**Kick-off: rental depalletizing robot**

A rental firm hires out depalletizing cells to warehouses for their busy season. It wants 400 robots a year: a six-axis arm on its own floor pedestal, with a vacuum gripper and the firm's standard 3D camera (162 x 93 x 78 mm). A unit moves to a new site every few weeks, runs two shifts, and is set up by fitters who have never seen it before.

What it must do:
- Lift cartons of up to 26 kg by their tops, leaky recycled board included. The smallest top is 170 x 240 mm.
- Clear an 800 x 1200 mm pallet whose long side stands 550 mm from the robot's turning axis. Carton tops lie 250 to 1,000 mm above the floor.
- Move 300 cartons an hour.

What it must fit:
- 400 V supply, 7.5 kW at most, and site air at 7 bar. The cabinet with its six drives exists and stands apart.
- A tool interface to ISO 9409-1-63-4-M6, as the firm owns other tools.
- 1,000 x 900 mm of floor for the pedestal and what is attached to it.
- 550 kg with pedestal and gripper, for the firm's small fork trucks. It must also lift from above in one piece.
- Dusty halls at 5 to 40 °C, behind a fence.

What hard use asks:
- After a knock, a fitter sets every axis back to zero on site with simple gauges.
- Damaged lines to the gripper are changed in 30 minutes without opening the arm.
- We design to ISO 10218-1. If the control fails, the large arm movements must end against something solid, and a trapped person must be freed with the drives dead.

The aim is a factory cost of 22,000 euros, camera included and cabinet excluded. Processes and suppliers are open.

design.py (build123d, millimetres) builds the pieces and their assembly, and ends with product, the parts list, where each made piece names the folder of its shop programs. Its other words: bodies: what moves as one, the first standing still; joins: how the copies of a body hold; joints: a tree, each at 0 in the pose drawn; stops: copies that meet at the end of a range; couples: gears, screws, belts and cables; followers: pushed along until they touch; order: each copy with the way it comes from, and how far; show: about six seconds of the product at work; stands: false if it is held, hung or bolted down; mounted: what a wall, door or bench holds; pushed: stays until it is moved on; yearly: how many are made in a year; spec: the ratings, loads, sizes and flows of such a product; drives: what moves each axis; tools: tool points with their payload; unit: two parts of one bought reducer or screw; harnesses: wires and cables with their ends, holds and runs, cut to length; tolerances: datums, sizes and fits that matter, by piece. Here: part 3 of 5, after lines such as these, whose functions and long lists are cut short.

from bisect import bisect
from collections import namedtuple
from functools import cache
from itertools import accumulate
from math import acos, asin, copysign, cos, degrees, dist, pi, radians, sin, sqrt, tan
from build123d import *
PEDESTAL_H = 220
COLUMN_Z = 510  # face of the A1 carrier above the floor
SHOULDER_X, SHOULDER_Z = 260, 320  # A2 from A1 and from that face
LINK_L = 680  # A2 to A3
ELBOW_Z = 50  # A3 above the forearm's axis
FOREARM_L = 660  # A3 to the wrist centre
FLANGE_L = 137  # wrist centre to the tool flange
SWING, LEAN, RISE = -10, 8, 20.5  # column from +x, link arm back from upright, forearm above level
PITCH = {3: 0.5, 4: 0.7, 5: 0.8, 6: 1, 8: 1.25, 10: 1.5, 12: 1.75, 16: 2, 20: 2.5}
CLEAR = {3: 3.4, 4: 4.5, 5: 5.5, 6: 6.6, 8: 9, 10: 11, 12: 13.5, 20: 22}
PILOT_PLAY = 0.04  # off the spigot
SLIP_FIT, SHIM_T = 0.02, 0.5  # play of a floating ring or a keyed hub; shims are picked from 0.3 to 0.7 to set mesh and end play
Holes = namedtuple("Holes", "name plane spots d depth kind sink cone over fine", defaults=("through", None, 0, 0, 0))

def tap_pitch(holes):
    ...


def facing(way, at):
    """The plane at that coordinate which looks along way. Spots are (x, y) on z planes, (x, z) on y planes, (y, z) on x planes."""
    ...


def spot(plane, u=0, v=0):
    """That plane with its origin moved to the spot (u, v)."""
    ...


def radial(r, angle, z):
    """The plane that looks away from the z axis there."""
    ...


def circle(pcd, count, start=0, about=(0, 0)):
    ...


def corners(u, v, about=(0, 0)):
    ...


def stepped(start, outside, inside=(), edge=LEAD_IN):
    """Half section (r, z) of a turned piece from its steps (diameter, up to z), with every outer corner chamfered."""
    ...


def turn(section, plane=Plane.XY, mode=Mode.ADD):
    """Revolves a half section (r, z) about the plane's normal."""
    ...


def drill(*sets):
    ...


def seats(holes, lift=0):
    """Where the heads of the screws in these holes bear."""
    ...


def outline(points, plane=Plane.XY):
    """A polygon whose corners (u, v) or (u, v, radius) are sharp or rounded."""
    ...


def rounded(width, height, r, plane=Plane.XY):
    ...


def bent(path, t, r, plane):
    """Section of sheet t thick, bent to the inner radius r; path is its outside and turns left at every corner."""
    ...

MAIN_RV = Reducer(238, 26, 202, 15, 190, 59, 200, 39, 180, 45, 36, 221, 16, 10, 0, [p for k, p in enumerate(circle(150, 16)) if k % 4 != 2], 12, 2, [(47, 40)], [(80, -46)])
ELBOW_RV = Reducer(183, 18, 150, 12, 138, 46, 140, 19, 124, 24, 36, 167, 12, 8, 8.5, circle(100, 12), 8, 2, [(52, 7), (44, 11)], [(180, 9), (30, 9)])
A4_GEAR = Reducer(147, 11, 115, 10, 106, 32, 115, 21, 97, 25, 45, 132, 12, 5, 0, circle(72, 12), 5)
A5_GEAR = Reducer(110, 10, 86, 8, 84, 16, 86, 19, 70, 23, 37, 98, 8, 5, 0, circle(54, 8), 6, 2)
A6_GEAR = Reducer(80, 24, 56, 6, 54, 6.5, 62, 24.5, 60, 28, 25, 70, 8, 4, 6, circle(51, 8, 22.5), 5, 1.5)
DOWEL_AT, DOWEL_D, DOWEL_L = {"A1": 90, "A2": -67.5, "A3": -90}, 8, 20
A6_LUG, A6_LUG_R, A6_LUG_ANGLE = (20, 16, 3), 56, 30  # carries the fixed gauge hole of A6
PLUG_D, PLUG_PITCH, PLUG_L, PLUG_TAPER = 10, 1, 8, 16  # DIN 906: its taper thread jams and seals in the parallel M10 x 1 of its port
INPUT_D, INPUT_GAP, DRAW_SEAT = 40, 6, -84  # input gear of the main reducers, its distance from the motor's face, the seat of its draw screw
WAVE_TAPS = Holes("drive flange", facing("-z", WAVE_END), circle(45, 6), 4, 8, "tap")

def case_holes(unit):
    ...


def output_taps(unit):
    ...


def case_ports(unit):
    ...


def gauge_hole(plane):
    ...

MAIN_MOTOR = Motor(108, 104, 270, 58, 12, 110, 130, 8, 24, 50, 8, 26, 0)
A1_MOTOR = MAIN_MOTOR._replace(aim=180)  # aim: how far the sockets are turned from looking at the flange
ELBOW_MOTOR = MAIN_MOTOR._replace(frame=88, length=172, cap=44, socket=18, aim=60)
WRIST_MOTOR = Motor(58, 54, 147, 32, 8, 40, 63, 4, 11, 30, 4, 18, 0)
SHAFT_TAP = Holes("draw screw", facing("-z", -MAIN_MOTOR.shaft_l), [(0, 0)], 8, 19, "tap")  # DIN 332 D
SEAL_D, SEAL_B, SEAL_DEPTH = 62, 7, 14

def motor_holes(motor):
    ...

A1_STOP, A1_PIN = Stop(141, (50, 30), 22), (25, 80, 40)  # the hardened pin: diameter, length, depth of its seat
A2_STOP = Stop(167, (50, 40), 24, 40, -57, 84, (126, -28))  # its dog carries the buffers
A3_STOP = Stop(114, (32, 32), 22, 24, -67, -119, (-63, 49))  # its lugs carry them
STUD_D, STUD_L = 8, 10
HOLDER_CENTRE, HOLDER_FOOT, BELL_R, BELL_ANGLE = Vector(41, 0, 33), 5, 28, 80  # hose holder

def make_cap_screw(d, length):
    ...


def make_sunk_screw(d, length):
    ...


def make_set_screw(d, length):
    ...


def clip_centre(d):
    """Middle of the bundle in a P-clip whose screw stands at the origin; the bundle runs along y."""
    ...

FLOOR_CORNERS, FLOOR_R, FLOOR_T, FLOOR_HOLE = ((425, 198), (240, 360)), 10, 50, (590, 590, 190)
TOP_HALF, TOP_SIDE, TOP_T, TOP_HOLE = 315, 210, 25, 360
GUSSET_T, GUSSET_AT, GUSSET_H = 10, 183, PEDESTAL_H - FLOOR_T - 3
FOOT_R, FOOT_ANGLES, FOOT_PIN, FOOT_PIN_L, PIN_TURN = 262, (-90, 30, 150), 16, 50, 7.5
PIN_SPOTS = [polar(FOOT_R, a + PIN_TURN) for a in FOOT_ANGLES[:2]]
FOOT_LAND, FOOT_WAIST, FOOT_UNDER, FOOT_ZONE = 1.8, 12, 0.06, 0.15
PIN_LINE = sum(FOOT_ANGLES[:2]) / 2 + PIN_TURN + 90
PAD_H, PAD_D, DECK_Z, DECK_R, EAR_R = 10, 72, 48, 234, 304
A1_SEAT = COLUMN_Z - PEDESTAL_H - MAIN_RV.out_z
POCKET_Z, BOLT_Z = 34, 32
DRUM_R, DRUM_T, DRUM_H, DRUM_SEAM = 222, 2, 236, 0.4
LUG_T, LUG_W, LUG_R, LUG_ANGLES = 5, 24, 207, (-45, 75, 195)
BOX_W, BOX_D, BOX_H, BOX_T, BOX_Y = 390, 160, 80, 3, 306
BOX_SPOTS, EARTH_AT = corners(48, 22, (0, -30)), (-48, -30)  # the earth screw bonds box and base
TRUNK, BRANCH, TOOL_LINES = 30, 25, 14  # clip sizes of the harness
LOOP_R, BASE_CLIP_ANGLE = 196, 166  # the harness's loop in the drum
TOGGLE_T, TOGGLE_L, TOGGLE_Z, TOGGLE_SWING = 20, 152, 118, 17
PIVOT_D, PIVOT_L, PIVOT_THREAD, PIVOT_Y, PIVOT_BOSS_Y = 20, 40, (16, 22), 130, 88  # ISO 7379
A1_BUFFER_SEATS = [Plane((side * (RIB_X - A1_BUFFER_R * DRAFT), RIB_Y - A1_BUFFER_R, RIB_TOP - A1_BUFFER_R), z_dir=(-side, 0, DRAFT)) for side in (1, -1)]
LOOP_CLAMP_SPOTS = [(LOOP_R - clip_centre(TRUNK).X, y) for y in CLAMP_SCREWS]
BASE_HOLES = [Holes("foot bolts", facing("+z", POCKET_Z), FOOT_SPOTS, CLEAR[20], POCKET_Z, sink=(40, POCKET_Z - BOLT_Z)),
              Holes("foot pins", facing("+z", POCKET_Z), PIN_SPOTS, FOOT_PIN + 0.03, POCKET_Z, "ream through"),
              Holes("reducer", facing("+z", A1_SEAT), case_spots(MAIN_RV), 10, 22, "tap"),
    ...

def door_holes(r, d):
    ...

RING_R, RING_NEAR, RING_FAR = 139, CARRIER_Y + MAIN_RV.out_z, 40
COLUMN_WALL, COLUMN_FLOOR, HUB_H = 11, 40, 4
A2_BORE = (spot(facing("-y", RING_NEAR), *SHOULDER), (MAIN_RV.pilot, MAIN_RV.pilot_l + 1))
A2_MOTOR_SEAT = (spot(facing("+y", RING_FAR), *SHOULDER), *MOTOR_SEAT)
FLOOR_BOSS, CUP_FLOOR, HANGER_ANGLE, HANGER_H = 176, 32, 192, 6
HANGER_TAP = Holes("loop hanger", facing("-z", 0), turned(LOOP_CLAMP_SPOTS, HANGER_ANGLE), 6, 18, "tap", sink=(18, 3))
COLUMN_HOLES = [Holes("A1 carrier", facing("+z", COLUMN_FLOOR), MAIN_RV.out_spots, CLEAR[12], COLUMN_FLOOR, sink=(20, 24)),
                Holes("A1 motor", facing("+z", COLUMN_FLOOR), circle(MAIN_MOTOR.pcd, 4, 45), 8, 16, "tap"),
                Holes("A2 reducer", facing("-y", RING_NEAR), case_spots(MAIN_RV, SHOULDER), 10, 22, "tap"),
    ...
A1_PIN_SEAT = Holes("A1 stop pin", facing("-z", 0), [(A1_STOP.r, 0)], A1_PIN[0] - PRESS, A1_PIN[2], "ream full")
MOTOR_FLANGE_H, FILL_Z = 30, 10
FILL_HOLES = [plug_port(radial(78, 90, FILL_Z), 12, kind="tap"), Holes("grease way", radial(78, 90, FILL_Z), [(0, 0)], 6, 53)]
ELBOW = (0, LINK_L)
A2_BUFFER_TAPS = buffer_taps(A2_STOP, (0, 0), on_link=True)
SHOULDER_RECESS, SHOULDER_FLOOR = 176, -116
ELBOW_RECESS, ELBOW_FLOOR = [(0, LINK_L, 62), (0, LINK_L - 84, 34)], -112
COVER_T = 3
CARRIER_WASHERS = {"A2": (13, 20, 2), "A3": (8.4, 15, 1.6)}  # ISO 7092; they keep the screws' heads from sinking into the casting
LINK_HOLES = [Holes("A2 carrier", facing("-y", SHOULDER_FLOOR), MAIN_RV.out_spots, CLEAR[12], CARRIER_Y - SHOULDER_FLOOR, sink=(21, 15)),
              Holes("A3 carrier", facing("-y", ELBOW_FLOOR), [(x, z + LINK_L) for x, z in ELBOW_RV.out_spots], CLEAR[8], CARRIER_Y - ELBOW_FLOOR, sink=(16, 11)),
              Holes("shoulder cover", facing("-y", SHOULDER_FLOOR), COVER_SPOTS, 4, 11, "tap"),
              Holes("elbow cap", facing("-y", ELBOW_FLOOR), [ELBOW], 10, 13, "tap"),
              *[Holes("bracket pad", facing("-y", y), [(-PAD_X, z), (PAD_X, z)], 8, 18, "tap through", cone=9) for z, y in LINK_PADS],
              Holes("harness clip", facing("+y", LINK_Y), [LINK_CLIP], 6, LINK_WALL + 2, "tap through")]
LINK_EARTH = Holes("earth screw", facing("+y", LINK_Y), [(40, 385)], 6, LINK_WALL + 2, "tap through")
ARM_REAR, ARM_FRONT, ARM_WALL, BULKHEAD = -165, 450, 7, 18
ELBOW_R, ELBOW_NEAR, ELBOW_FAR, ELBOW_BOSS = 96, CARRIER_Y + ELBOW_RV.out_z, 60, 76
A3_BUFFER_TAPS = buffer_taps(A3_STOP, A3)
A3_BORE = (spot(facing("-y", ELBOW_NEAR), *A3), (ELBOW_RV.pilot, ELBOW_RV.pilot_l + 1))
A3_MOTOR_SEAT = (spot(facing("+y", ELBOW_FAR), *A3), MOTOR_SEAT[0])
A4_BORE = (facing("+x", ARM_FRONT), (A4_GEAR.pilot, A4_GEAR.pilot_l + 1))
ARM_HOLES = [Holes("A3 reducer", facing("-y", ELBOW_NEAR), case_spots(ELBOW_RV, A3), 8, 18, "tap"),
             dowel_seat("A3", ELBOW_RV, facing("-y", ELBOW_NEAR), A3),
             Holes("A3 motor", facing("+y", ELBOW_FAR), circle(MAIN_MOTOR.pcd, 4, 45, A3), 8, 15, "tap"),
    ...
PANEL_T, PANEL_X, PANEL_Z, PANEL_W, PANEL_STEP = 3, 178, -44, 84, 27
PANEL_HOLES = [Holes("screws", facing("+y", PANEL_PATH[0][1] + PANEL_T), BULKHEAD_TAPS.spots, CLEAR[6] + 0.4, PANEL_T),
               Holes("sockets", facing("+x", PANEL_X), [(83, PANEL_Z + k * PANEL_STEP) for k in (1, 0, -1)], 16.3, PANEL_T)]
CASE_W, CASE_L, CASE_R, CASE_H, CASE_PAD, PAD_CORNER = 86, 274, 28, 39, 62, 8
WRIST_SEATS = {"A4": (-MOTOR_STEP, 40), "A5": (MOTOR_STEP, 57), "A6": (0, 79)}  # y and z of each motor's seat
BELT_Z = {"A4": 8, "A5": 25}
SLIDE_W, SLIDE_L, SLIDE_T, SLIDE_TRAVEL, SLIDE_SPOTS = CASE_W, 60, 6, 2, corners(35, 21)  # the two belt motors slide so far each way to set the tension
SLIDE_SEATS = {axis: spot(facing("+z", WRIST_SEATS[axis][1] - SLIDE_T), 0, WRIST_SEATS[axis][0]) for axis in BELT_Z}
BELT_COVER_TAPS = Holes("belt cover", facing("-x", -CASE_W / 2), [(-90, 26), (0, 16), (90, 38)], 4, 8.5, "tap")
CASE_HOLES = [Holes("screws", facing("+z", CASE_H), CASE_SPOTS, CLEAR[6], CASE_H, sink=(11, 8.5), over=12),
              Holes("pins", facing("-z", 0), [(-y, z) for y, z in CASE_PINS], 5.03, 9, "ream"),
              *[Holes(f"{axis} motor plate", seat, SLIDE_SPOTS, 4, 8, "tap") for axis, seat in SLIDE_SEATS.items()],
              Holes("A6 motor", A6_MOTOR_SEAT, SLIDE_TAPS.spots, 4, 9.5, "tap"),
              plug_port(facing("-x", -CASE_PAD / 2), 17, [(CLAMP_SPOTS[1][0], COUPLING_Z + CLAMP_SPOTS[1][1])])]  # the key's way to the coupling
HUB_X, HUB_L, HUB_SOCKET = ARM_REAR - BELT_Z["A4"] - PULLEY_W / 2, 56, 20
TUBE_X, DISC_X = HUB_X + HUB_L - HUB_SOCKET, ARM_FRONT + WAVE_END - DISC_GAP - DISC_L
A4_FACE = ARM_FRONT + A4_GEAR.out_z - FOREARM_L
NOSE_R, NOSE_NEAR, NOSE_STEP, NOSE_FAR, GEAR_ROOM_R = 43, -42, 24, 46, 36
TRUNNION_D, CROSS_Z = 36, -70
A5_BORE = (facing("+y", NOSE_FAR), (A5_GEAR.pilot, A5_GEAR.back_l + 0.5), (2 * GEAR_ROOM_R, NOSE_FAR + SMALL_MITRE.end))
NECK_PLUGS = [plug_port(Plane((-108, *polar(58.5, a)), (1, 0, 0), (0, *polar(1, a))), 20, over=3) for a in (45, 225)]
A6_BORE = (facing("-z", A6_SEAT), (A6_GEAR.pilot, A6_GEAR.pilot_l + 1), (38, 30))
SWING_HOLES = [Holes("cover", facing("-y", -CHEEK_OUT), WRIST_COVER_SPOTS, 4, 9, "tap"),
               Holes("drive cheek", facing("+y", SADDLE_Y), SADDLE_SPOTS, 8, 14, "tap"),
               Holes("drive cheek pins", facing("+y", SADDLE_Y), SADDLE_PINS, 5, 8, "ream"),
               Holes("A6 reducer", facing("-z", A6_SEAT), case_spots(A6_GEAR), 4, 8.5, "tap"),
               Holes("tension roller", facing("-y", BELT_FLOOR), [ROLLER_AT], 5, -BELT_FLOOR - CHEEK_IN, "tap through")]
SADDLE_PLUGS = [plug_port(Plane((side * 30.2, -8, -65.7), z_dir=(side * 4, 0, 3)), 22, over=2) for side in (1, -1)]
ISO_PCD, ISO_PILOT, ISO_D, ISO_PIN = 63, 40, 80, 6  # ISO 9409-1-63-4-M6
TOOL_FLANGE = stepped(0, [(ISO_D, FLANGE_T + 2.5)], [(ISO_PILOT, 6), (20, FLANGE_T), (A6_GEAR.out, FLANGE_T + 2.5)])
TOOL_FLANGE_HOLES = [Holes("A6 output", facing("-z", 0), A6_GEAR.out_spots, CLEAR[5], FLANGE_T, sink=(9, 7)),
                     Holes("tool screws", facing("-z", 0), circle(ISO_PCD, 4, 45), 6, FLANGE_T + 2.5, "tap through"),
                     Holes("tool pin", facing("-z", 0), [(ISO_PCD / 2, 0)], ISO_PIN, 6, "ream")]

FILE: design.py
TOOL_GAUGE = gauge_hole(radial(ISO_D / 2, A6_LUG_ANGLE, 8))
TOOL_PINS = [(ISO_PCD / 2, 0), (0, ISO_PCD / 2)]  # the flange's pin and a second one in the stem locate the camera's bracket
STEM_T, STEM_L, STEM_D, STEM_WAIST = 8, 72, 52, (34, -62, -28)  # the waist: diameter, from and to
STEM = stepped(-STEM_L, [(STEM_D, STEM_WAIST[1]), (STEM_WAIST[0], STEM_WAIST[2]), (STEM_D, -STEM_T), (ISO_D, 0), (ISO_PILOT - PILOT_PLAY, 5)])
STEM_SPOTS = circle(42, 4)
STEM_HOLES = [Holes("tool screws", facing("+z", 0), circle(ISO_PCD, 4, 45), CLEAR[6], STEM_T),
              Holes("tool pin", facing("+z", 0), TOOL_PINS[:1], ISO_PIN + 0.03, STEM_T, "ream through"),
              Holes("bracket pin", facing("+z", 0), TOOL_PINS[1:], ISO_PIN, STEM_T, "ream through"),
              Holes("hood screws", facing("-z", -STEM_L), STEM_SPOTS, 5, 10, "tap through")]
PAD_W, PAD_L, PAD_R, HOOD_H, HOOD_TOP, HOOD_RIM = 142, 206, 22, 40, 7, 13
GASKET_T, SUCTION_T, FOAM_T, FOAM_R = 1, 26, 12, 16
LEDGE_W, LEDGE_H = 3, 14  # the suction plate's rim stands out all round
HOOD = [(0, 0), (7, 0.5), (15, 1.7), (26, 6), (35, 15), (HOOD_H, 27)]  # height, and how far the skin has drawn in
HOOD_ROOM = [(0, HOOD_RIM), (18, HOOD_RIM + 1), (28, 21), (HOOD_H - HOOD_TOP, 30)]
# The 163 cm2 of cells give 1060 N at -65 kPa on a tight carton, and 730 N at -45 kPa on the most open liner (30 s Gurley, 10 l/min a cell): twice what 26 kg need.
# The cells go on as pockets in the plate, so a web of foam is only 12 tall and 8 thick, and gives 2.5 beside an open cell
CELLS, CELL, CELL_WEB, CELL_DEPTH = (3, 5), (36, 31, 6), 8, 20
CELL_STEP = Vector(CELL[0] + CELL_WEB, CELL[1] + CELL_WEB)
CELL_SPOTS = [(at.position.X, at.position.Y) for at in GridLocations(CELL_STEP.X, CELL_STEP.Y, *CELLS)]
# A flow valve shuts each cell that no carton covers. The middle cell has none, so the pressure switch (-40 kPa) reads the vacuum on the carton itself
VALVE_D, VALVE_PITCH, VALVE_BORE, VALVE_HEAD = 10, 1, 4, (14, 15)
VALVE_TAPS = Holes("flow valves", facing("-z", CELL_DEPTH), [at for at in CELL_SPOTS if any(at)], VALVE_D, SUCTION_T - CELL_DEPTH, "tap through", fine=VALVE_PITCH)
SENSING_PORT = Holes("middle port", VALVE_TAPS.plane, [(0, 0)], 10, VALVE_TAPS.depth)
KEY_WAY = 6  # a key reaches the screws through the foam
PLATE_SPOTS = corners(PAD_W / 2 - 7, 1.5 * CELL_STEP.Y) + corners(CELL_STEP.X / 2, PAD_L / 2 - 7)
EJECTOR_Y, EJECTOR, EJECTOR_BODY, EJECTOR_NECK, EJECTOR_H = 50, (78, 40, 8), (78, 140, 8), 7, 27
EJECTOR_PORTS = {"air": (-10, EJECTOR_Y + 10, 13), "signal": (-10, EJECTOR_Y - 10, 13), "exhaust": (-26, EJECTOR_Y, 18)}  # place and size of their holes
EJECTOR_MOUTHS = {name: spot(facing("+x", -3.7), EJECTOR_PORTS[name][1], GASKET_T + HOOD_TOP + 8) for name in ("air", "signal")}  # in the sides of the ports
EJECTOR_HOLES = Holes("screws", facing("-z", -EJECTOR_H), corners(32, 14, (0, EJECTOR_Y)), CLEAR[4], EJECTOR_H)
HOOD_HOLES = [Holes("stem screws", facing("+z", HOOD_H), STEM_SPOTS, CLEAR[5], HOOD_TOP),
              Holes("ejector screws", facing("+z", HOOD_H), EJECTOR_HOLES.spots, 4, HOOD_TOP, "tap through"),
              *[Holes(f"{name} port", facing("+z", HOOD_H), [(x, y)], d, HOOD_TOP) for name, (x, y, d) in EJECTOR_PORTS.items()],
              Holes("suction plate", facing("-z", 0), PLATE_SPOTS, 4, 9, "tap")]
EJECTOR_GASKET_HOLES = [(x, y - EJECTOR_Y, d) for x, y, d in (*EJECTOR_PORTS.values(), *[(*at, EJECTOR_HOLES.d) for at in EJECTOR_HOLES.spots])]
SUCTION_HOLES = Holes("screws", facing("-z", 0), PLATE_SPOTS, CLEAR[4], SUCTION_T, cone=9)
HOOD_Z = -STEM_L - HOOD_H
SUCTION_Z = HOOD_Z - GASKET_T - SUCTION_T
FOAM_Z = SUCTION_Z - FOAM_T
BRACKET_T, BRACKET_R, BRACKET_W, BRACKET_X, BRACKET_DROP, BRACKET_HOLE = 6, 8, 80, 108, 106, 52.5
CAMERA_L, CAMERA_H, CAMERA_W, CAMERA_BACK, CAMERA_Z = 162, 93, 78, 34, -80
CAMERA_SPOTS = corners(31, 28, (0, -66))
BRACKET_HOLES = [Holes("tool screws", facing("-z", -BRACKET_T), circle(ISO_PCD, 4, 45), CLEAR[6], BRACKET_T),
                 Holes("camera screws", facing("-x", BRACKET_X - BRACKET_T), CAMERA_SPOTS, CLEAR[6], BRACKET_T),
                 Holes("pins", facing("+z", 0), TOOL_PINS, ISO_PIN + SLIP_FIT, BRACKET_T, "ream through")]
CAMERA_TAPS = Holes("screws", facing("-x", 0), [(y, z - STEM_T - CAMERA_Z) for y, z in CAMERA_SPOTS], 6, 14, "tap")
CAMERA_SOCKET, SPARE_SOCKET = [spot(facing("-y", -CAMERA_L / 2 - 10), 15, z) for z in (-24, 4)]
CAMERA_CREST, CREST_H = (32, 44, 5), 34  # the block on top of its back
CARTON, CARTON_X, CARTON_Y = (195, 400, 190), -34, 0


def make_tool_flange():
    with BuildPart() as flange:
        turn(TOOL_FLANGE)
        drill(*TOOL_FLANGE_HOLES, TOOL_GAUGE)
    return flange.part


def make_gripper_stem():
    with BuildPart() as stem:
        turn(STEM)
        drill(*STEM_HOLES)
    return stem.part


def pad_outline(z=0, less=0):
    return rounded(PAD_W - 2 * less, PAD_L - 2 * less, PAD_R - less / 3, Plane.XY.offset(z))


@cache
def hood_casting():
    with BuildPart() as hood:
        loft([pad_outline(*row) for row in HOOD])
        loft([pad_outline(*row) for row in HOOD_ROOM], ruled=True, mode=Mode.SUBTRACT)
    return hood.part


def make_gripper_hood():
    with BuildPart() as hood:
        add(hood_casting())
        drill(*HOOD_HOLES)
    return hood.part


def make_gripper_gasket():
    with BuildPart() as gasket:
        extrude(pad_outline(), GASKET_T)
        extrude(pad_outline(0, HOOD_RIM), GASKET_T, mode=Mode.SUBTRACT)
        with Locations(*PLATE_SPOTS):
            Hole(CLEAR[4] / 2)
    return gasket.part


def foam_outline(z=0, more=0):
    return rounded(PAD_W + 2 * more, PAD_L + 2 * more, FOAM_R + more, Plane.XY.offset(z))


def make_suction_plate():
    with BuildPart() as plate:
        extrude(foam_outline(), SUCTION_T)
        extrude(foam_outline(SUCTION_T - LEDGE_H, LEDGE_W), LEDGE_H)
        with BuildSketch():
            with Locations(*CELL_SPOTS):
                RectangleRounded(*CELL)
        extrude(amount=CELL_DEPTH, mode=Mode.SUBTRACT)
        drill(VALVE_TAPS, SENSING_PORT, SUCTION_HOLES)
    return plate.part


def make_flow_valve():
    """Its sieve, ball and spring are not drawn"""
    with BuildPart() as valve:
        with BuildSketch():
            RegularPolygon(VALVE_HEAD[0] / 2, 6, major_radius=False)
        extrude(amount=VALVE_HEAD[1])
        turn(stepped(-VALVE_TAPS.depth, [(VALVE_D, 1)]))
        Hole(VALVE_BORE / 2)
    return valve.part


def make_suction_foam():
    with BuildPart() as foam:
        extrude(foam_outline(), FOAM_T)
        with BuildSketch():
            with Locations(*CELL_SPOTS):
                RectangleRounded(*CELL)
            with Locations(*PLATE_SPOTS):
                Circle(KEY_WAY / 2)
        extrude(amount=FOAM_T, mode=Mode.SUBTRACT)
    return foam.part


def make_ejector_gasket():
    with BuildPart() as gasket:
        extrude(rounded(*EJECTOR), GASKET_T)
        for x, y, d in EJECTOR_GASKET_HOLES:
            with Locations((x, y)):
                Hole(d / 2)
    return gasket.part


def make_ejector():
    """It hangs in the hood's room and draws from it."""
    with BuildPart() as ejector:
        extrude(rounded(*EJECTOR, spot(Plane.XY, 0, EJECTOR_Y)), -EJECTOR_NECK)
        extrude(rounded(*EJECTOR_BODY, Plane.XY.offset(-EJECTOR_H)), EJECTOR_H - EJECTOR_NECK)
        for name, (x, y, d) in EJECTOR_PORTS.items():
            turn(stepped(-1, [(d - 0.4, GASKET_T + HOOD_TOP + (15 if name in EJECTOR_MOUTHS else 4))]), spot(Plane.XY, x, y))
        drill(EJECTOR_HOLES)
    return ejector.part


def make_camera_bracket():
    """Origin under the stem's flange."""
    with BuildPart() as bracket:
        extrude(bent([(BRACKET_X, -BRACKET_DROP), (BRACKET_X, 0), (0, 0)], BRACKET_T, BRACKET_R, Plane.XZ), BRACKET_W / 2, both=True)
        Cylinder(BRACKET_W / 2, BRACKET_T, align=(Align.CENTER, Align.CENTER, Align.MAX))
        Cylinder(BRACKET_HOLE / 2, 3 * BRACKET_T, mode=Mode.SUBTRACT)
        with PolarLocations(ISO_PCD / 2 - 4, 4, 45):  # the screw holes open into the middle
            Box(8, CLEAR[6], 3 * BRACKET_T, mode=Mode.SUBTRACT)
        drill(*BRACKET_HOLES)
    return bracket.part


def camera_outline(x):
    top, half = CAMERA_H / 2, CAMERA_L / 2
    return outline([(-half, 5 - top), (half, 5 - top), (half, top - 30, 10), (half - 40, top, 20), (40 - half, top, 20), (-half, top - 30, 10)], Plane.YZ.offset(x))


def make_camera():
    """Origin in the middle of its mounting face; it looks down."""
    with BuildPart() as camera:
        extrude(camera_outline(CAMERA_BACK), CAMERA_W - CAMERA_BACK)
        chamfer(camera.faces().sort_by(Axis.X)[-1].edges(), 7)
    return camera.part


def make_camera_back():
    with BuildPart() as back:
        extrude(camera_outline(0), CAMERA_BACK)
        with Locations(*[(x, 0, CAMERA_H / 2) for x in range(8, CAMERA_BACK - 4, 9)]):  # cooling fins
            Box(4, CAMERA_L, 12, mode=Mode.SUBTRACT)
        crest = spot(facing("+z", CAMERA_H / 2 + CREST_H), CAMERA_BACK / 2, 0)
        extrude(rounded(*CAMERA_CREST, crest), -CREST_H - 6)
        extrude(rounded(8, 26, 3, crest), -6, mode=Mode.SUBTRACT)
        for socket in (CAMERA_SOCKET, SPARE_SOCKET):
            turn(stepped(-11, [(16, -7), (12, 0)]), socket)
        drill(CAMERA_TAPS)
    return back.part


def make_camera_window():
    with BuildPart() as window:
        extrude(rounded(CAMERA_W - 6, CAMERA_L, 5, spot(facing("+z", -CAMERA_H / 2), CAMERA_W / 2 - 3, 0)), 5)
        with Locations(*[(CAMERA_W / 2 - 3, y, -CAMERA_H / 2) for y in (-58, -20, 20, 58)]):  # lenses and projector
            Cylinder(13, 3, mode=Mode.SUBTRACT)
    return window.part


def make_carton():
    with BuildPart() as carton:
        Box(*CARTON, align=(Align.CENTER, Align.CENTER, Align.MAX))
        fillet(carton.edges(), 3)
    return carton.part


# ---------------------------------------------------------------- connector box: origin under the middle of its floor
BOX_R, BOX_LIP, END_T, LID_T, LID_SKIRT, LID_PLAY, LID_HOLE = 4, 22, 6, 2, 80, 1, 5
LID_GASKET, LID_OPENING, LID_GASKET_T, LID_GAP = (BOX_W - 4, BOX_D - 14, 4), (BOX_W - 34, BOX_D - 2 * BOX_LIP, 6), 3, 2  # the lid squeezes the sponge by a third
SOCKET_Z = 40
# Each motor cable, each three feedback cables and each other line has its own grommet in the entry frame; the rows run from the top, as seen from the drum
ENTRY_X, ENTRY_FRAME, ENTRY_T, ENTRY_STEP, ENTRY_CUTOUT = -134, (100, 64, 4), 14, 17, (68, 51, 3)
ENTRY_ROWS = [[("A1 supply", 8.5), ("A4 supply", 6.2), ("camera socket", 5.4), ("air socket", 8)],
              [("A2 supply", 8.5), ("A5 supply", 6.2), ("valves socket", 5.2), ("main axes", 11.2)],
              [("earth", 3), ("A3 supply", 7.5), ("A6 supply", 6.2), ("wrist axes", 11.2)]]
ENTRY_LINES = {name: (((u - 1.5) * ENTRY_STEP, (1 - v) * ENTRY_STEP), d) for v, row in enumerate(ENTRY_ROWS) for u, (name, d) in enumerate(row)}
ENTRY_TAPS = Holes("screws", facing("-z", 0), corners(42, 22), 5, ENTRY_T, "tap through")
POWER_X, POWER_CUTOUT = -125, (86, 35, 3)  # size 16 B bulkhead housing
PORTS = {"data": (155, 25), "camera": (-46, 16), "valves": (-18, 16), "air": (10, 16)}  # x and thread of the round sockets
BUTTON_D, BUTTON_DEPTH, BUTTON_SPOTS = 16, 26, [(x, z) for z in (57, 27) for x in (46, 78, 110)]  # brake release, A1 to A6
BOARD_L, BOARD_W, BOARD_R, BOARD_T, BOARD_AT, STANDOFF_H = 96, 104, 2, 1.6, (135, -4), 9
BOARD_SPOTS = [(43, 47), (-22, 47), (-22, -47), (43, -47)]
PEG_SPOTS = [(-43.3, side * y) for side in (-1, 1) for y in (8.6, 37.4)]  # of the two feedback headers
# Net and pin of the first axis on J1 or J2; each next axis lies 4 pins on
FEEDBACK_PINS = {"supply": ("+5V", 1), "ground": ("GND", 13), "data": ("SD{}_A", 2), "inverse": ("SD{}_B", 14), "cell": ("VBAT", 3),
                 "brake": ("BRAKE{}", 4), "brake return": ("GND", 16), "screen": ("GND", 15)}
HOST_PINS = [*[f"SD{n}_A" for n in range(1, 7)], *[f"OPEN{n}" for n in range(1, 7)],
             *[f"SD{n}_B" for n in range(1, 7)], *["GND"] * 4, "RELEASE", "+24V_IN"]  # J3 and the data socket
BUTTON_PINS = [*[f"KEY{n}" for n in range(1, 7)], *["RELEASE"] * 6]  # J4
BRAKE_AMPS = (0.7, 0.7, 0.55, 0.3, 0.3, 0.3)
LOCK_WASHER_T, BOND_WASHER_T, CLINCH_HOLE, STANDOFF_D = 0.7, 0.5, 5.4, 4.2
CELL_AT, CELL_PEGS = (-28.6, 33), [(2.75, 6), (49.23, -6)]  # plus pin of the cell's holder, and its pegs from there
POWER_SPOTS = corners(51.5, 16)
LID_SPOTS = corners(58, 66) + corners(174, 66)
BOX_HOLES = [Holes("base screws", facing("+z", BOX_T), BOX_SPOTS, CLEAR[6] + 0.4, BOX_T),
             Holes("entry frame", facing("-y", -BOX_D / 2), [(x + ENTRY_X, z + SOCKET_Z) for x, z in ENTRY_TAPS.spots], CLEAR[5], BOX_T),
             Holes("buttons", facing("+y", BOX_D / 2), BUTTON_SPOTS, BUTTON_D + 0.3, BOX_T),
             *[Holes(name, facing("+y", BOX_D / 2), [(x, SOCKET_Z)], d + 0.3, BOX_T) for name, (x, d) in PORTS.items()]]
BOX_DRILLED = [Holes("standoffs", facing("+z", BOX_T), [(x + BOARD_AT[0], y + BOARD_AT[1]) for x, y in BOARD_SPOTS], STANDOFF_D, BOX_T),
               Holes("earth screw", facing("+z", BOX_T), [EARTH_AT], CLEAR[6], BOX_T),
               Holes("power socket", facing("+y", BOX_D / 2), [(x + POWER_X, z + SOCKET_Z) for x, z in POWER_SPOTS], CLINCH_HOLE, BOX_T),
               Holes("lid", facing("+z", BOX_H), LID_SPOTS, CLINCH_HOLE, BOX_T)]
BOX_PATH = [(BOX_LIP - BOX_D / 2, BOX_H), (-BOX_D / 2, BOX_H), (-BOX_D / 2, 0), (BOX_D / 2, 0), (BOX_D / 2, BOX_H), (BOX_D / 2 - BOX_LIP, BOX_H)]
LID_HALF, LID_TOP = BOX_W / 2 + LID_PLAY + LID_T, BOX_H + LID_GAP + LID_T
LID_PATH = [(LID_HALF, LID_TOP - LID_SKIRT), (LID_HALF, LID_TOP), (-LID_HALF, LID_TOP), (-LID_HALF, LID_TOP - LID_SKIRT)]


def make_connector_box():
    """A channel with two lips for the lid; its ends are welded on all round."""
    with BuildPart() as box:
        extrude(bent(BOX_PATH, BOX_T, BOX_R, Plane.YZ), BOX_W / 2 - END_T, both=True)
        extrude(rounded(*POWER_CUTOUT, spot(facing("+y", BOX_D / 2), POWER_X, SOCKET_Z)), -BOX_T, mode=Mode.SUBTRACT)
        extrude(rounded(*ENTRY_CUTOUT, spot(facing("-y", -BOX_D / 2), ENTRY_X, SOCKET_Z)), -BOX_T, mode=Mode.SUBTRACT)
        drill(*BOX_HOLES, *BOX_DRILLED)
    return box.part


def make_box_end():
    with BuildPart() as end:
        extrude(rounded(BOX_D, BOX_H, BOX_R + BOX_T), END_T)
    return end.part


def make_lid_gasket():
    with BuildPart() as gasket:
        with BuildSketch():
            RectangleRounded(*LID_GASKET)
            RectangleRounded(*LID_OPENING, mode=Mode.SUBTRACT)
            with Locations(*LID_SPOTS):
                Circle(LID_HOLE / 2, mode=Mode.SUBTRACT)
        extrude(amount=LID_GASKET_T)
    return gasket.part


def make_box_lid():
    with BuildPart() as lid:
        extrude(bent(LID_PATH, LID_T, LID_T, Plane.XZ), BOX_D / 2, both=True)
        drill(Holes("screws", facing("+z", LID_TOP), LID_SPOTS, LID_HOLE, LID_T))
    return lid.part


def make_position_board():
    with BuildPart() as board:
        extrude(rounded(BOARD_L, BOARD_W, BOARD_R), BOARD_T)
        with Locations(*BOARD_SPOTS):
            Hole(1.6)
        with Locations(*PEG_SPOTS):
            Hole(1.5)
        with Locations(CELL_AT), Locations(*CELL_PEGS):
            Hole(1.32)
    return board.part


def make_clinch_nut():
    with BuildPart() as nut:
        turn([(2, -0.9), (CLINCH_HOLE / 2, -0.9), (CLINCH_HOLE / 2, 0), (3.95, 0), (3.95, 2), (2, 2)])
    return nut.part


def make_entry_frame():
    """Frame, grommets and screen springs are drawn in one, and each three-hole grommet with one bore"""
    with BuildPart() as frame:
        extrude(rounded(*ENTRY_FRAME), ENTRY_T)
        with BuildSketch(Plane.XY.offset(ENTRY_T)):
            with Locations(*[at for at, _ in ENTRY_LINES.values()]):
                Rectangle(ENTRY_STEP - 1, ENTRY_STEP - 1)
        extrude(amount=-1, mode=Mode.SUBTRACT)
        drill(ENTRY_TAPS, *[Holes(name, facing("+z", ENTRY_T), [at], d, ENTRY_T) for name, (at, d) in ENTRY_LINES.items()])
    return frame.part


def make_brake_button():
    """The button lies sunk in its guard ring, and is drawn in one with it"""
    with BuildPart() as button:
        turn(stepped(-BUTTON_DEPTH, [(BUTTON_D - 2, -12), (BUTTON_D, 0), (24, 9)], [(0, 2), (20, 9)]))
        turn(stepped(1, [(13, 5)]))
    return button.part


def make_power_socket():
    with BuildPart() as socket:
        extrude(rounded(117, 45, 4), 4)
        extrude(rounded(92, 42, 5), 27)
        extrude(rounded(POWER_CUTOUT[0] - 2, POWER_CUTOUT[1] - 1, 3), -12)
        extrude(rounded(84, 34, 3, Plane.XY.offset(27)), -9, mode=Mode.SUBTRACT)
        with Locations((0, 0, 20)):
            with GridLocations(7, 6.5, 8, 4):
                Cylinder(1.25, 9)
        with Locations(*POWER_SPOTS):
            Hole(CLEAR[4] / 2)
    return socket.part


def make_round_socket(d):
    with BuildPart() as socket:
        with BuildSketch():
            RegularPolygon(d / 2 + 2, 6, major_radius=False)
        extrude(amount=5)
        turn(stepped(-12, [(d, 5), (d - 2, 18)], [(0, 5), (d - 6, 18)]))
    return socket.part


def make_socket_nut(d):
    with BuildPart() as nut:
        with BuildSketch():
            RegularPolygon(d / 2 + 2, 6, major_radius=False)
            Circle(d / 2, mode=Mode.SUBTRACT)
        extrude(amount=3)
    return nut.part


# ---------------------------------------------------------------- where everything stands
def on(frame, way, at, u=0, v=0):
    return frame * spot(facing(way, at), u, v).location


def spin(angle):
    return Rot(0, 0, angle)


def up(z):
    return Pos(0, 0, z)


def heads(frame, holes, lift=0):
    return [frame * seat for seat in seats(holes, lift)]


def mouths(frame, sets):
    return [at for holes in sets for at in heads(frame, holes)]


def far_heads(frame, holes):
    """For screws that go in from the far end of the holes."""
    return [seat * up(-holes.depth) * Rot(180, 0, 0) for seat in heads(frame, holes)]


AT_BASE = up(PEDESTAL_H)
AT_BOX = AT_BASE * Pos(0, BOX_Y, DECK_Z)
AT_BOARD = AT_BOX * Pos(*BOARD_AT, BOX_T + STANDOFF_H)
AT_TOGGLE = AT_BASE * radial(A1_STOP.r - TOGGLE_T / 2, 90, TOGGLE_Z).location
AT_COLUMN = up(COLUMN_Z) * spin(SWING)
AT_LINK = AT_COLUMN * Pos(SHOULDER_X, 0, SHOULDER_Z) * Rot(0, -LEAN, 0)
AT_ARM = AT_LINK * up(LINK_L) * Rot(0, LEAN - RISE, 0) * up(-ELBOW_Z)
AT_CASE = on(AT_ARM, "-x", ARM_REAR) * spin(180)
AT_WRIST = AT_ARM * Pos(FOREARM_L, 0, 0)
AT_SWING = AT_WRIST * Rot(0, RISE, 0)
AT_TOOL = AT_SWING * up(-FLANGE_L) * spin(-SWING)
AT_HOOD = AT_TOOL * up(HOOD_Z)
AT_EJECTOR = AT_HOOD * up(HOOD_H - HOOD_TOP - GASKET_T)
AT_CAMERA = AT_TOOL * Pos(BRACKET_X, 0, CAMERA_Z)
AT_A4_FACE = on(AT_WRIST, "+x", A4_FACE)
AT_CROSS = [on(AT_WRIST, "-y", 0), on(AT_SWING, "-y", 0, 0, CROSS_Z)]
CROSS_BODIES = ("first cross shaft", "second cross shaft")

AT_PORT = {name: on(AT_BOX, "+y", BOX_D / 2, x, SOCKET_Z) for name, (x, _) in {**PORTS, "power": (POWER_X, 0)}.items()}
GEAR_AT = {"A1": AT_BASE * up(A1_SEAT) * spin(DOWEL_AT["A1"]), "A2": AT_COLUMN * A2_BORE[0].location * spin(DOWEL_AT["A2"]),
           "A3": AT_ARM * A3_BORE[0].location * spin(DOWEL_AT["A3"]),
           "A4": AT_ARM * A4_BORE[0].location, "A5": AT_WRIST * A5_BORE[0].location, "A6": AT_SWING * A6_BORE[0].location}
MOTOR_AT = {"A1": AT_COLUMN * up(COLUMN_FLOOR + MOTOR_FLANGE_H), "A2": AT_COLUMN * A2_MOTOR_SEAT[0].location * spin(180),
            "A3": AT_ARM * A3_MOTOR_SEAT[0].location * spin(180), **{axis: AT_CASE * Pos(0, y, z) * spin(90) for axis, (y, z) in WRIST_SEATS.items()}}
MOTORS = {"A1": A1_MOTOR, "A2": MAIN_MOTOR, "A3": ELBOW_MOTOR, "A4": WRIST_MOTOR, "A5": WRIST_MOTOR, "A6": WRIST_MOTOR}
CAMERA_HEADS = heads(AT_TOOL * up(-STEM_T), BRACKET_HOLES[1])
CLIP_AT = {"Loop clamp": [("ground", on(AT_BASE * spin(BASE_CLIP_ANGLE), "+z", DECK_Z, LOOP_CLAMP_SPOTS[0][0])),
                          ("column", on(AT_COLUMN * spin(HANGER_ANGLE), "-z", HANGER_TAP.sink[1] - HANGER_H, LOOP_CLAMP_SPOTS[0][0]))],
           "Trunk clip": [("column", heads(AT_COLUMN, COLUMN_HOLES[-2])[0] * spin(-120))],
           "Branch clip": [("column", heads(AT_COLUMN, COLUMN_HOLES[-1])[0] * spin(215)),
                           ("link arm", heads(AT_LINK, LINK_HOLES[-1])[0] * spin(145)),
                           *[("arm", heads(AT_ARM, holes)[0] * spin(a)) for holes, a in zip(ARM_HOLES[-3:-1], (-105, 105))]],
           "Hose holder": [("arm", heads(AT_ARM, ARM_HOLES[-1])[0] * spin(90)),
                           ("tool", CAMERA_HEADS[0])]}
CLIP_SIZE = {"Trunk clip": TRUNK, "Branch clip": BRANCH}
CLIP_CENTRE = {"Hose holder": HOLDER_CENTRE, "Loop clamp": clip_centre(TRUNK), **{name: clip_centre(d) for name, d in CLIP_SIZE.items()}}

PIECES, COPIES = {}, {}  # each piece's entry in the product, and the body and place of each of its copies


def piece(name, entry, *where):
    """where: a body and the place or places on it, as often as needed."""
    PIECES[name] = entry
    COPIES[name] = [(body, at) for body, places in zip(where[::2], where[1::2]) for at in (places if isinstance(places, list) else [places])]


def threads(*sets):
    starts = [(holes, spot(holes.plane, *p)) for holes in sets if holes.kind.startswith("tap") for p in holes.spots]
    return [{"male": False, "d": h.d, "pitch": tap_pitch(h), "from": list(at.origin), "to": list(at.origin - at.z_dir * h.depth)} for h, at in starts]


def thread(male, d, start, end, pitch=None):
    return {"male": male, "d": d, "pitch": pitch or PITCH[d], "from": [0, 0, start], "to": [0, 0, end]}


def made(name, material, finish, *where, **more):
    piece(name, {"folder": name.lower().replace(" ", "_"), "material": material, "finish": finish, **more}, *where)


def bought(name, what, material, finish, grams, *where, **more):
    piece(name, {"bought": what, "material": material, "finish": finish, "grams": grams, **more}, *where)


SCREWS = {}


def screw(name, d, length, *where, norm="ISO4762", locked=False, strong=False):
    SCREWS[name] = ({"ISO4762": make_cap_screw, "ISO10642": make_sunk_screw, "ISO4026": make_set_screw}[norm], d, length)
    piece(name, {"bought": f"{norm} M{d}x{length}" + " 12.9" * strong + " with thread lock" * locked, "finish": "blackened steel" if strong else "zinc steel"}, *where)


GREY, DARK_GREY, STEEL = "#c6c8cd paint", "#85888f paint", "bright steel"
IRON, S235, S355, C45, SHAFTING, GEAR_STEEL = "ductile iron", "mild steel S235", "structural steel S355", "steel C45", "hardened shaft steel", "case-hardening steel 16MnCr5"
CAST_ALU, BAR_ALU, SHEET_ALU = "aluminium A356", "aluminium 6061-T6", "aluminium 5052-H32"  # the foundry delivers its A356 heat-treated to T6

# Pedestal, base and connector box
made("Floor plate", S235, DARK_GREY, "ground", Location())
made("Pedestal wall", S235, DARK_GREY, "ground", [up(FLOOR_T) * spin(a) for a in (90, 270)])
made("Top plate", S235, DARK_GREY, "ground", up(PEDESTAL_H - TOP_T))
for name, sides in (("Gusset", (90, 270)), ("Side gusset", (0, 180))):
    made(name, S235, DARK_GREY, "ground", [spin(a) * Pos(TOP_HALF, y + GUSSET_T / 2, FLOOR_T) * Rot(90, 0, 0) for a in sides for y in (-GUSSET_AT, GUSSET_AT)])
made("Base", IRON, GREY, "ground", AT_BASE)
piece("Foot pin", {"bought": f"ISO2338 {FOOT_PIN}x{FOOT_PIN_L}"}, "ground", AT_BASE * Pos(*PIN_SPOTS[0], POCKET_Z - FOOT_PIN_L))
bought("Diamond foot pin", f"diamond locating pin {FOOT_PIN - FOOT_UNDER} h6 x {FOOT_PIN_L}, hardened and ground, with a {FOOT_PIN} p6 shank", "alloy steel", STEEL, 61, "ground", AT_BASE * Pos(*PIN_SPOTS[1]) * spin(PIN_LINE))
piece("Foot washer", {"bought": "ISO7089 M20"}, "ground", heads(AT_BASE, BASE_HOLES[0]))
piece("Foot bolt", {"bought": "ISO4017 M20x55"}, "ground", heads(AT_BASE, BASE_HOLES[0], 3))
made("Stop toggle", "wear steel 450 HB", "blackened steel", "stop toggle", AT_TOGGLE * spin(TOGGLE_SWING))
bought("Toggle screw", "shoulder screw 20 x 40, M16, ISO 7379, 12.9, with thread lock", "alloy steel", "blackened steel", 205, "ground", AT_TOGGLE * up(TOGGLE_T + 1),
       threads=[thread(True, PIVOT_THREAD[0], -PIVOT_L, -PIVOT_L - PIVOT_THREAD[1])])
made("Drum", "steel DC01", "#0b0b0e paint", "ground", AT_BASE * up(DECK_Z))
made("Drum lug", S235, "#0b0b0e paint", "ground", [at * spin(a) for at, a in zip(heads(AT_BASE, BASE_HOLES[3]), LUG_ANGLES)])
screw("Drum screw", 6, 16, "ground", heads(AT_BASE, BASE_HOLES[3], LUG_T + LOCK_WASHER_T))
made("Drum door", "steel DC01", "#0b0b0e paint", "ground", AT_BASE * up(DECK_Z))
DOOR_HEADS = mouths(AT_BASE * up(DECK_Z), door_holes(DRUM_R + DRUM_T, LID_HOLE))
screw("Door screw", 4, 8, "ground", [at * up(BOND_WASHER_T) for at in DOOR_HEADS])
made("Connector box", SHEET_ALU, "#0b0b0e paint", "ground", AT_BOX)
made("Box end", SHEET_ALU, "#0b0b0e paint", "ground", [on(AT_BOX, "+x", x, 0, BOX_H / 2) for x in (-BOX_W / 2, BOX_W / 2 - END_T)])
made("Lid gasket", "foam", "black rubber", "ground", AT_BOX * up(BOX_H))  # closed-cell EPDM sponge
made("Box lid", SHEET_ALU, GREY, "ground", AT_BOX)
made("Position board", "FR4", "green", "ground", AT_BOARD)
screw("Box screw", 6, 12, "ground", heads(AT_BOX, BOX_HOLES[0]))
LID_HEADS = heads(AT_BOX, BOX_DRILLED[3], LID_GAP + LID_T)
screw("Lid screw", 4, 10, "ground", [at * up(BOND_WASHER_T) for at in LID_HEADS])
screw("Socket screw", 4, 10, "ground", heads(AT_BOX, BOX_DRILLED[2], 4))
piece("Clinch nut", {"bought": "CLINCH M4"}, "ground", [at for holes in BOX_DRILLED[2:] for at in far_heads(AT_BOX, holes)], "ground", [at * up(-2 * DRUM_T) * Rot(180, 0, 0) for at in DOOR_HEADS])
# Serrated washers bite through the paint, and so bond box, lid, drum, door and link arm
EARTH_SEATS = {"ground": heads(AT_BOX, BOX_DRILLED[1])[0], "link arm": heads(AT_LINK, LINK_EARTH)[0]}
bought("Earth lock washer", "serrated lock washer DIN 6798 A 6.4", "spring steel", "zinc steel", 0.33, *[v for row in EARTH_SEATS.items() for v in row], "ground", heads(AT_BASE, BASE_HOLES[3], LUG_T))
bought("Bonding washer", "serrated lock washer DIN 6798 A 4.3", "spring steel", "zinc steel", 0.13, "ground", DOOR_HEADS + LID_HEADS)
screw("Earth screw", 6, 16, *[v for body, at in EARTH_SEATS.items() for v in (body, at * up(LOCK_WASHER_T + 0.8))])  # over the earth lead's ring
screw("Board screw", 3, 6, "ground", heads(AT_BOX, BOX_DRILLED[0], STANDOFF_H + BOARD_T))
piece("Board standoff", {"bought": f"STANDOFF M3x{BOX_T + STANDOFF_H}"}, "ground", heads(AT_BOX, BOX_DRILLED[0], -BOX_T))
AT_ENTRY, BUTTON_AT = on(AT_BOX, "-y", -BOX_D / 2, ENTRY_X, SOCKET_Z), heads(AT_BOX, BOX_HOLES[2])
bought("Cable entry frame", "split EMC cable entry frame with gasket, twelve slit grommets and screen springs, IP65", "aluminium", "nickel", 150, "ground", AT_ENTRY, threads=threads(ENTRY_TAPS))
screw("Entry frame screw", 5, 12, "ground", far_heads(AT_BOX, BOX_HOLES[1]))  # they bond the frame to the box, whose wall is masked there
bought("Brake button", "panel push button 16 mm with guard ring, momentary, IP67, 24 V 3 A", "stainless steel 304", STEEL, 22, "ground", BUTTON_AT, threads=[thread(True, BUTTON_D, 0, -12, 1)])
bought("Button nut", "panel nut M16 x 1", "brass", "nickel", 4, "ground", [at * up(-BOX_T - 3) for at in BUTTON_AT], threads=[thread(False, BUTTON_D, 0, 3, 1)])
bought("Motor power socket", "heavy-duty bulkhead socket 16 B, 32 pins and earth, 500 V 16 A", "aluminium", "grey paint", 220, "ground", AT_PORT["power"])
bought("Data socket", "M27 screened panel socket, 26 pins, 150 V 7 A, IP67", "brass", "nickel", 60, "ground", AT_PORT["data"], threads=[thread(True, 25, 0, -12, 1.5)])
TOOL_PORTS = {"camera": ("Tool socket", "M12 8"), "valves": ("Valve socket", "M12 5"), "air": ("Air inlet", "fitting")}
THROUGH = {port: ("ground", AT_PORT[port], "arm", at) for port, at in zip(TOOL_PORTS, heads(AT_ARM, PANEL_HOLES[1]))}  # in the box, and in the bracket on the forearm
for name, pins, port in (("Tool socket", 8, "camera"), ("Valve socket", 5, "valves")):
    bought(name, f"M12 panel feed-through, A-coded, {pins} pins, 30 V 2 A, IP67", "brass", "nickel", 25, *THROUGH[port], threads=[thread(True, 16, 0, -12, 1.5)])
bought("Air inlet", "push-in bulkhead union for 8 mm hose, 10 bar", "brass", "nickel", 25, *THROUGH["air"], threads=[thread(True, 16, 0, -12, 1.5)])
bought("Data socket nut", "panel nut M25 x 1.5", "brass", "nickel", 6, "ground", AT_PORT["data"] * up(-BOX_T - 3), threads=[thread(False, 25, 0, 3, 1.5)])
bought("Tool socket nut", "panel nut M16 x 1.5", "brass", "nickel", 4, "ground", [AT_PORT[k] * up(-BOX_T - 3) for k in TOOL_PORTS], "arm", heads(AT_ARM, PANEL_HOLES[1], -PANEL_T - 3),
       threads=[thread(False, 16, 0, 3, 1.5)])

# Reducers: case, output and input of each
MAIN_UNIT = "cycloidal reducer, two-stage, size 160, 156 to 1, 1600 N m, tilting moment 4000 N m"
ELBOW_UNIT = "cycloidal reducer, two-stage, size 60, 121 to 1, 600 N m, tilting moment 2000 N m"
A4_UNIT = "strain wave reducer, sealed hollow unit 32 with output pilot, greased for life, 100 to 1, 137 N m, bore 36"
A5_UNIT = "cycloidal reducer, flat unit 110 with sealed output, 89 to 1, 122 N m, tilting moment 740 N m"
A6_UNIT = "cycloidal reducer, flat unit 80 with sealed output, 85 to 1, 78 N m, tilting moment 280 N m"
RATIO = {"A1": -156, "A2": -156, "A3": 121, "A4": -100, "A5": -89, "A6": -85}
for axis, unit, finish, grams, fixed, moving, output_at, shaft, shaft_at in (
        ("A1", MAIN_UNIT, "grey steel", (15500, 5900, 700), "ground", "column", AT_COLUMN * up(-MAIN_RV.out_z), "A1 rotor", MOTOR_AT["A1"] * up(-INPUT_GAP)),
        ("A2", MAIN_UNIT, "grey steel", (15500, 5900, 700), "column", "link arm", on(AT_LINK, "-y", RING_NEAR), "A2 rotor", MOTOR_AT["A2"] * up(-INPUT_GAP)),
        ("A3", ELBOW_UNIT, "blackened steel", (6600, 1600, 700), "arm", "link arm", on(AT_LINK, "-y", ELBOW_NEAR, *ELBOW), "A3 rotor", MOTOR_AT["A3"] * up(-INPUT_GAP)),
        ("A4", A4_UNIT, "grey steel", (3100, 560, 300), "arm", "wrist", GEAR_AT["A4"], "A4 tube", GEAR_AT["A4"]),
        ("A5", A5_UNIT, STEEL, (1300, 320, 220), "wrist", "swing", on(AT_SWING, "+y", NOSE_FAR), "A5 input", GEAR_AT["A5"]),
        ("A6", A6_UNIT, "blackened steel", (640, 220, 110), "swing", "tool", GEAR_AT["A6"] * spin(SWING), "A6 input", GEAR_AT["A6"])):
    size = {"A1": MAIN_RV, "A2": MAIN_RV, "A3": ELBOW_RV, "A4": A4_GEAR, "A5": A5_GEAR, "A6": A6_GEAR}[axis]
    bought(f"{axis} reducer case", unit, "alloy steel", finish, grams[0], fixed, GEAR_AT[axis], threads=threads(*case_ports(size)))
    bought(f"{axis} reducer output", unit, "bearing steel", STEEL, grams[1], moving, output_at, threads=threads(output_taps(size)))
    bought(f"{axis} reducer input", unit, "alloy steel", STEEL, grams[2], shaft, shaft_at, threads=threads(WAVE_TAPS) if axis == "A4" else [])
    screw(f"{axis} case screw", size.screw, {10: 45, 8: 25, 5: 20, 4: 25}[size.screw], fixed, heads(GEAR_AT[axis], case_holes(size)), strong=axis == "A6")

# Motors: stator with brake and sockets, rotor, encoder cap
MAIN_SERVO = "AC servo motor 400 V 3.8 kW, 14 N m, peak 38 N m, 3000 rpm, 24 V brake 18 N m, absolute encoder"
ELBOW_SERVO = "AC servo motor 400 V 2 kW, 6 N m, peak 20 N m, 3500 rpm, 24 V brake 9 N m, absolute encoder"
WRIST_SERVO = "AC servo motor 400 V 0.75 kW, 1.4 N m, peak 4.8 N m, 6000 rpm, 24 V brake 2 N m, absolute encoder"
for name, unit, grams, body, axes, finishes in (
        ("A1", MAIN_SERVO, (7000, 3000, 600), "column", ["A1"], ("#4e4f56 paint", "#d2d4d9 paint")),
        ("A2", MAIN_SERVO, (7000, 3000, 600), "column", ["A2"], ("#4e4f56 paint", "#d2d4d9 paint")),
        ("A3", ELBOW_SERVO, (4600, 1800, 550), "arm", ["A3"], ("#4e4f56 paint", "#d2d4d9 paint")),
        ("Wrist", WRIST_SERVO, (1300, 450, 120), "arm", ["A4", "A5", "A6"], ("#bcbdc4 paint", "#8e9bc6 plastic"))):
    bought(f"{name} motor stator", unit, "aluminium", finishes[0], grams[0], body, [MOTOR_AT[axis] for axis in axes])
    bought(f"{name} motor rotor", unit, "steel", STEEL, grams[1], *[v for axis in axes for v in (f"{axis} rotor", MOTOR_AT[axis])], threads=[] if name == "Wrist" else threads(SHAFT_TAP))
    bought(f"{name} motor encoder", unit, "aluminium", finishes[1], grams[2], body, [MOTOR_AT[axis] for axis in axes])
    screw(f"{name} motor screw", MOTORS[axes[0]].screw, {"A1": 55, "Wrist": 16}.get(name, 25), body, [at for axis in axes if axis not in BELT_Z for at in heads(MOTOR_AT[axis], motor_holes(MOTORS[axis]))])
screw("Draw screw", 8, 55, *[v for axis in ("A1", "A2", "A3") for v in (f"{axis} rotor", MOTOR_AT[axis] * up(DRAW_SEAT - INPUT_GAP) * Rot(180, 0, 0))], locked=True)

# Column and link arm
made("Column", IRON, GREY, "column", AT_COLUMN)
made("Motor flange", BAR_ALU, "aluminium", "column", AT_COLUMN * up(COLUMN_FLOOR))
screw("A1 carrier screw", 12, 35, "column", heads(AT_COLUMN, COLUMN_HOLES[0]), strong=True)
bought("Shaft seal", "rotary shaft seal 40 x 62 x 7, type A, FKM", "rubber FKM", "#5a3a2a rubber", 18,
       "column", [MOTOR_AT[axis] * up(-SEAL_DEPTH) for axis in ("A1", "A2")])
bought("Sealing cap", "rubber-covered bore end cap 47 x 7, NBR", "rubber NBR", "black rubber", 13, "ground", GEAR_AT["A1"] * up(-MAIN_RV.back_l))
bought("Elbow seal", "rotary shaft seal 40 x 52 x 7, type A, FKM", "rubber FKM", "#5a3a2a rubber", 10, "arm", on(GEAR_AT["A3"], "-z", SEAL_B - ELBOW_RV.back_l))
bought("Main O-ring", "O-ring 198 x 2, NBR", "rubber NBR", "black rubber", 3, "ground", GEAR_AT["A1"], "column", GEAR_AT["A2"])
bought("Elbow O-ring", "O-ring 146 x 2, NBR", "rubber NBR", "black rubber", 2, "arm", GEAR_AT["A3"])
bought("Reducer dowel", f"diamond locating pin {DOWEL_D} g6 x {DOWEL_L}, hardened and ground, with a p6 shank", "alloy steel", STEEL, 6.4,
       "ground", GEAR_AT["A1"] * Pos(MAIN_RV.pcd / 2, 0), "column", GEAR_AT["A2"] * Pos(MAIN_RV.pcd / 2, 0), "arm", GEAR_AT["A3"] * Pos(ELBOW_RV.pcd / 2, 0))
# Each gear room has a fill and a drain plug: A2, A5, then one that only closes the key's way to the A6 coupling, then A1, A3 and A6
bought("Oil plug", "taper screw plug DIN906 M10x1, steel, hexagon socket 5, with thread seal", "steel", "blackened steel", 3.9,
       "column", heads(AT_COLUMN, COLUMN_HOLES[5]), "wrist", mouths(AT_WRIST, NECK_PLUGS), "arm", heads(AT_CASE, CASE_HOLES[-1]),
       "column", heads(AT_COLUMN * up(COLUMN_FLOOR), FILL_HOLES[0]), "ground", mouths(GEAR_AT["A1"], case_ports(MAIN_RV)),
       "arm", mouths(GEAR_AT["A3"], case_ports(ELBOW_RV)), "swing", mouths(AT_SWING, SADDLE_PLUGS), threads=[{**thread(True, PLUG_D, 0, -PLUG_L, PLUG_PITCH), "taper": f"1:{PLUG_TAPER}"}])
for axis, stop, grams, body, places in (("A1", A1_STOP, 115, "ground", [AT_BASE * seat.location for seat in A1_BUFFER_SEATS]), ("A2", A2_STOP, 140, "link arm", mouths(AT_LINK, A2_BUFFER_TAPS)),
                                        ("A3", A3_STOP, 50, "arm", mouths(AT_ARM, A3_BUFFER_TAPS))):
    bought(f"{axis} stop buffer", "polyurethane stop buffer {} x {}, 92 Shore A, on a steel plate with M8 stud".format(*stop.buffer), "TPU", "#c6c8cd plastic", grams,
           body, places, threads=[thread(True, STUD_D, 0, -STUD_L)])
bought("A1 stop pin", "hardened dowel pin ISO 8734, {} x {}".format(*A1_PIN), "bearing steel", STEEL, 308, "column", heads(AT_COLUMN, A1_PIN_SEAT, -A1_PIN_SEAT.depth))
made("Link arm", CAST_ALU, GREY, "link arm", AT_LINK, threads=threads(LINK_HOLES[3]))
# The carriers drive the link arm by friction: their screws are tightened to 40 kN (M12) and 24 kN (M8)
for axis, holes, size, grams in (("A2", LINK_HOLES[0], (12, 35), 2.8), ("A3", LINK_HOLES[1], (8, 25), 1.5)):
    washer = CARRIER_WASHERS[axis]
    bought(f"{axis} carrier washer", "hardened washer {} x {} x {}, ISO 7092, 300 HV".format(*washer), "steel C45", "blackened steel", grams, "link arm", heads(AT_LINK, holes))
    screw(f"{axis} carrier screw", *size, "link arm", heads(AT_LINK, holes, washer[2]), strong=True)
made("Shoulder cover", SHEET_ALU, "#9a9ca2 paint", "link arm", on(AT_LINK, "-y", SHOULDER_FLOOR))
screw("Shoulder cover screw", 4, 12, "link arm", heads(AT_LINK, LINK_HOLES[2], COVER_T), norm="ISO10642")
made("Elbow cover", SHEET_ALU, "#77787f paint", "link arm", on(AT_LINK, "-y", ELBOW_FLOOR, *ELBOW))
made("Elbow cap", BAR_ALU, GREY, "link arm", on(AT_LINK, "-y", ELBOW_FLOOR - COVER_T, *ELBOW), threads=[thread(True, 10, -3, -14)])  # tightened with a pin spanner

# Arm, belts and shafts
made("Arm housing", CAST_ALU, GREY, "arm", AT_ARM)
made("Belt housing", BAR_ALU, GREY, "arm", AT_CASE)
screw("Belt housing screw", 6, 40, "arm", heads(AT_CASE, CASE_HOLES[0]))
made("Motor plate", S355, GREY, "arm", [AT_CASE * seat.location for seat in SLIDE_SEATS.values()])
screw("Motor plate screw", 4, 12, "arm", [at for holes in CASE_HOLES[2:4] for at in heads(AT_CASE, holes, SLIDE_T)])  # left loose until the belt is tensioned
made("Belt cover", SHEET_ALU, GREY, "arm", on(AT_CASE, "+x", -CASE_W / 2 - COVER_T))
screw("Belt cover screw", 4, 10, "arm", heads(AT_CASE, BELT_COVER_TAPS, COVER_T), norm="ISO10642")
screw("Belt motor screw", 4, 12, "arm", [at for axis in BELT_Z for at in heads(MOTOR_AT[axis], motor_holes(WRIST_MOTOR))])
piece("Dowel pin", {"bought": "ISO2338 5x16"}, "arm", heads(AT_ARM, ARM_HOLES[5], -8), "swing", heads(AT_SWING, SWING_HOLES[2], -8))
made("Tube hub", S355, STEEL, "A4 tube", on(AT_ARM, "+x", HUB_X))
made("A4 tube", S355, STEEL, "A4 tube", on(AT_ARM, "+x", TUBE_X))
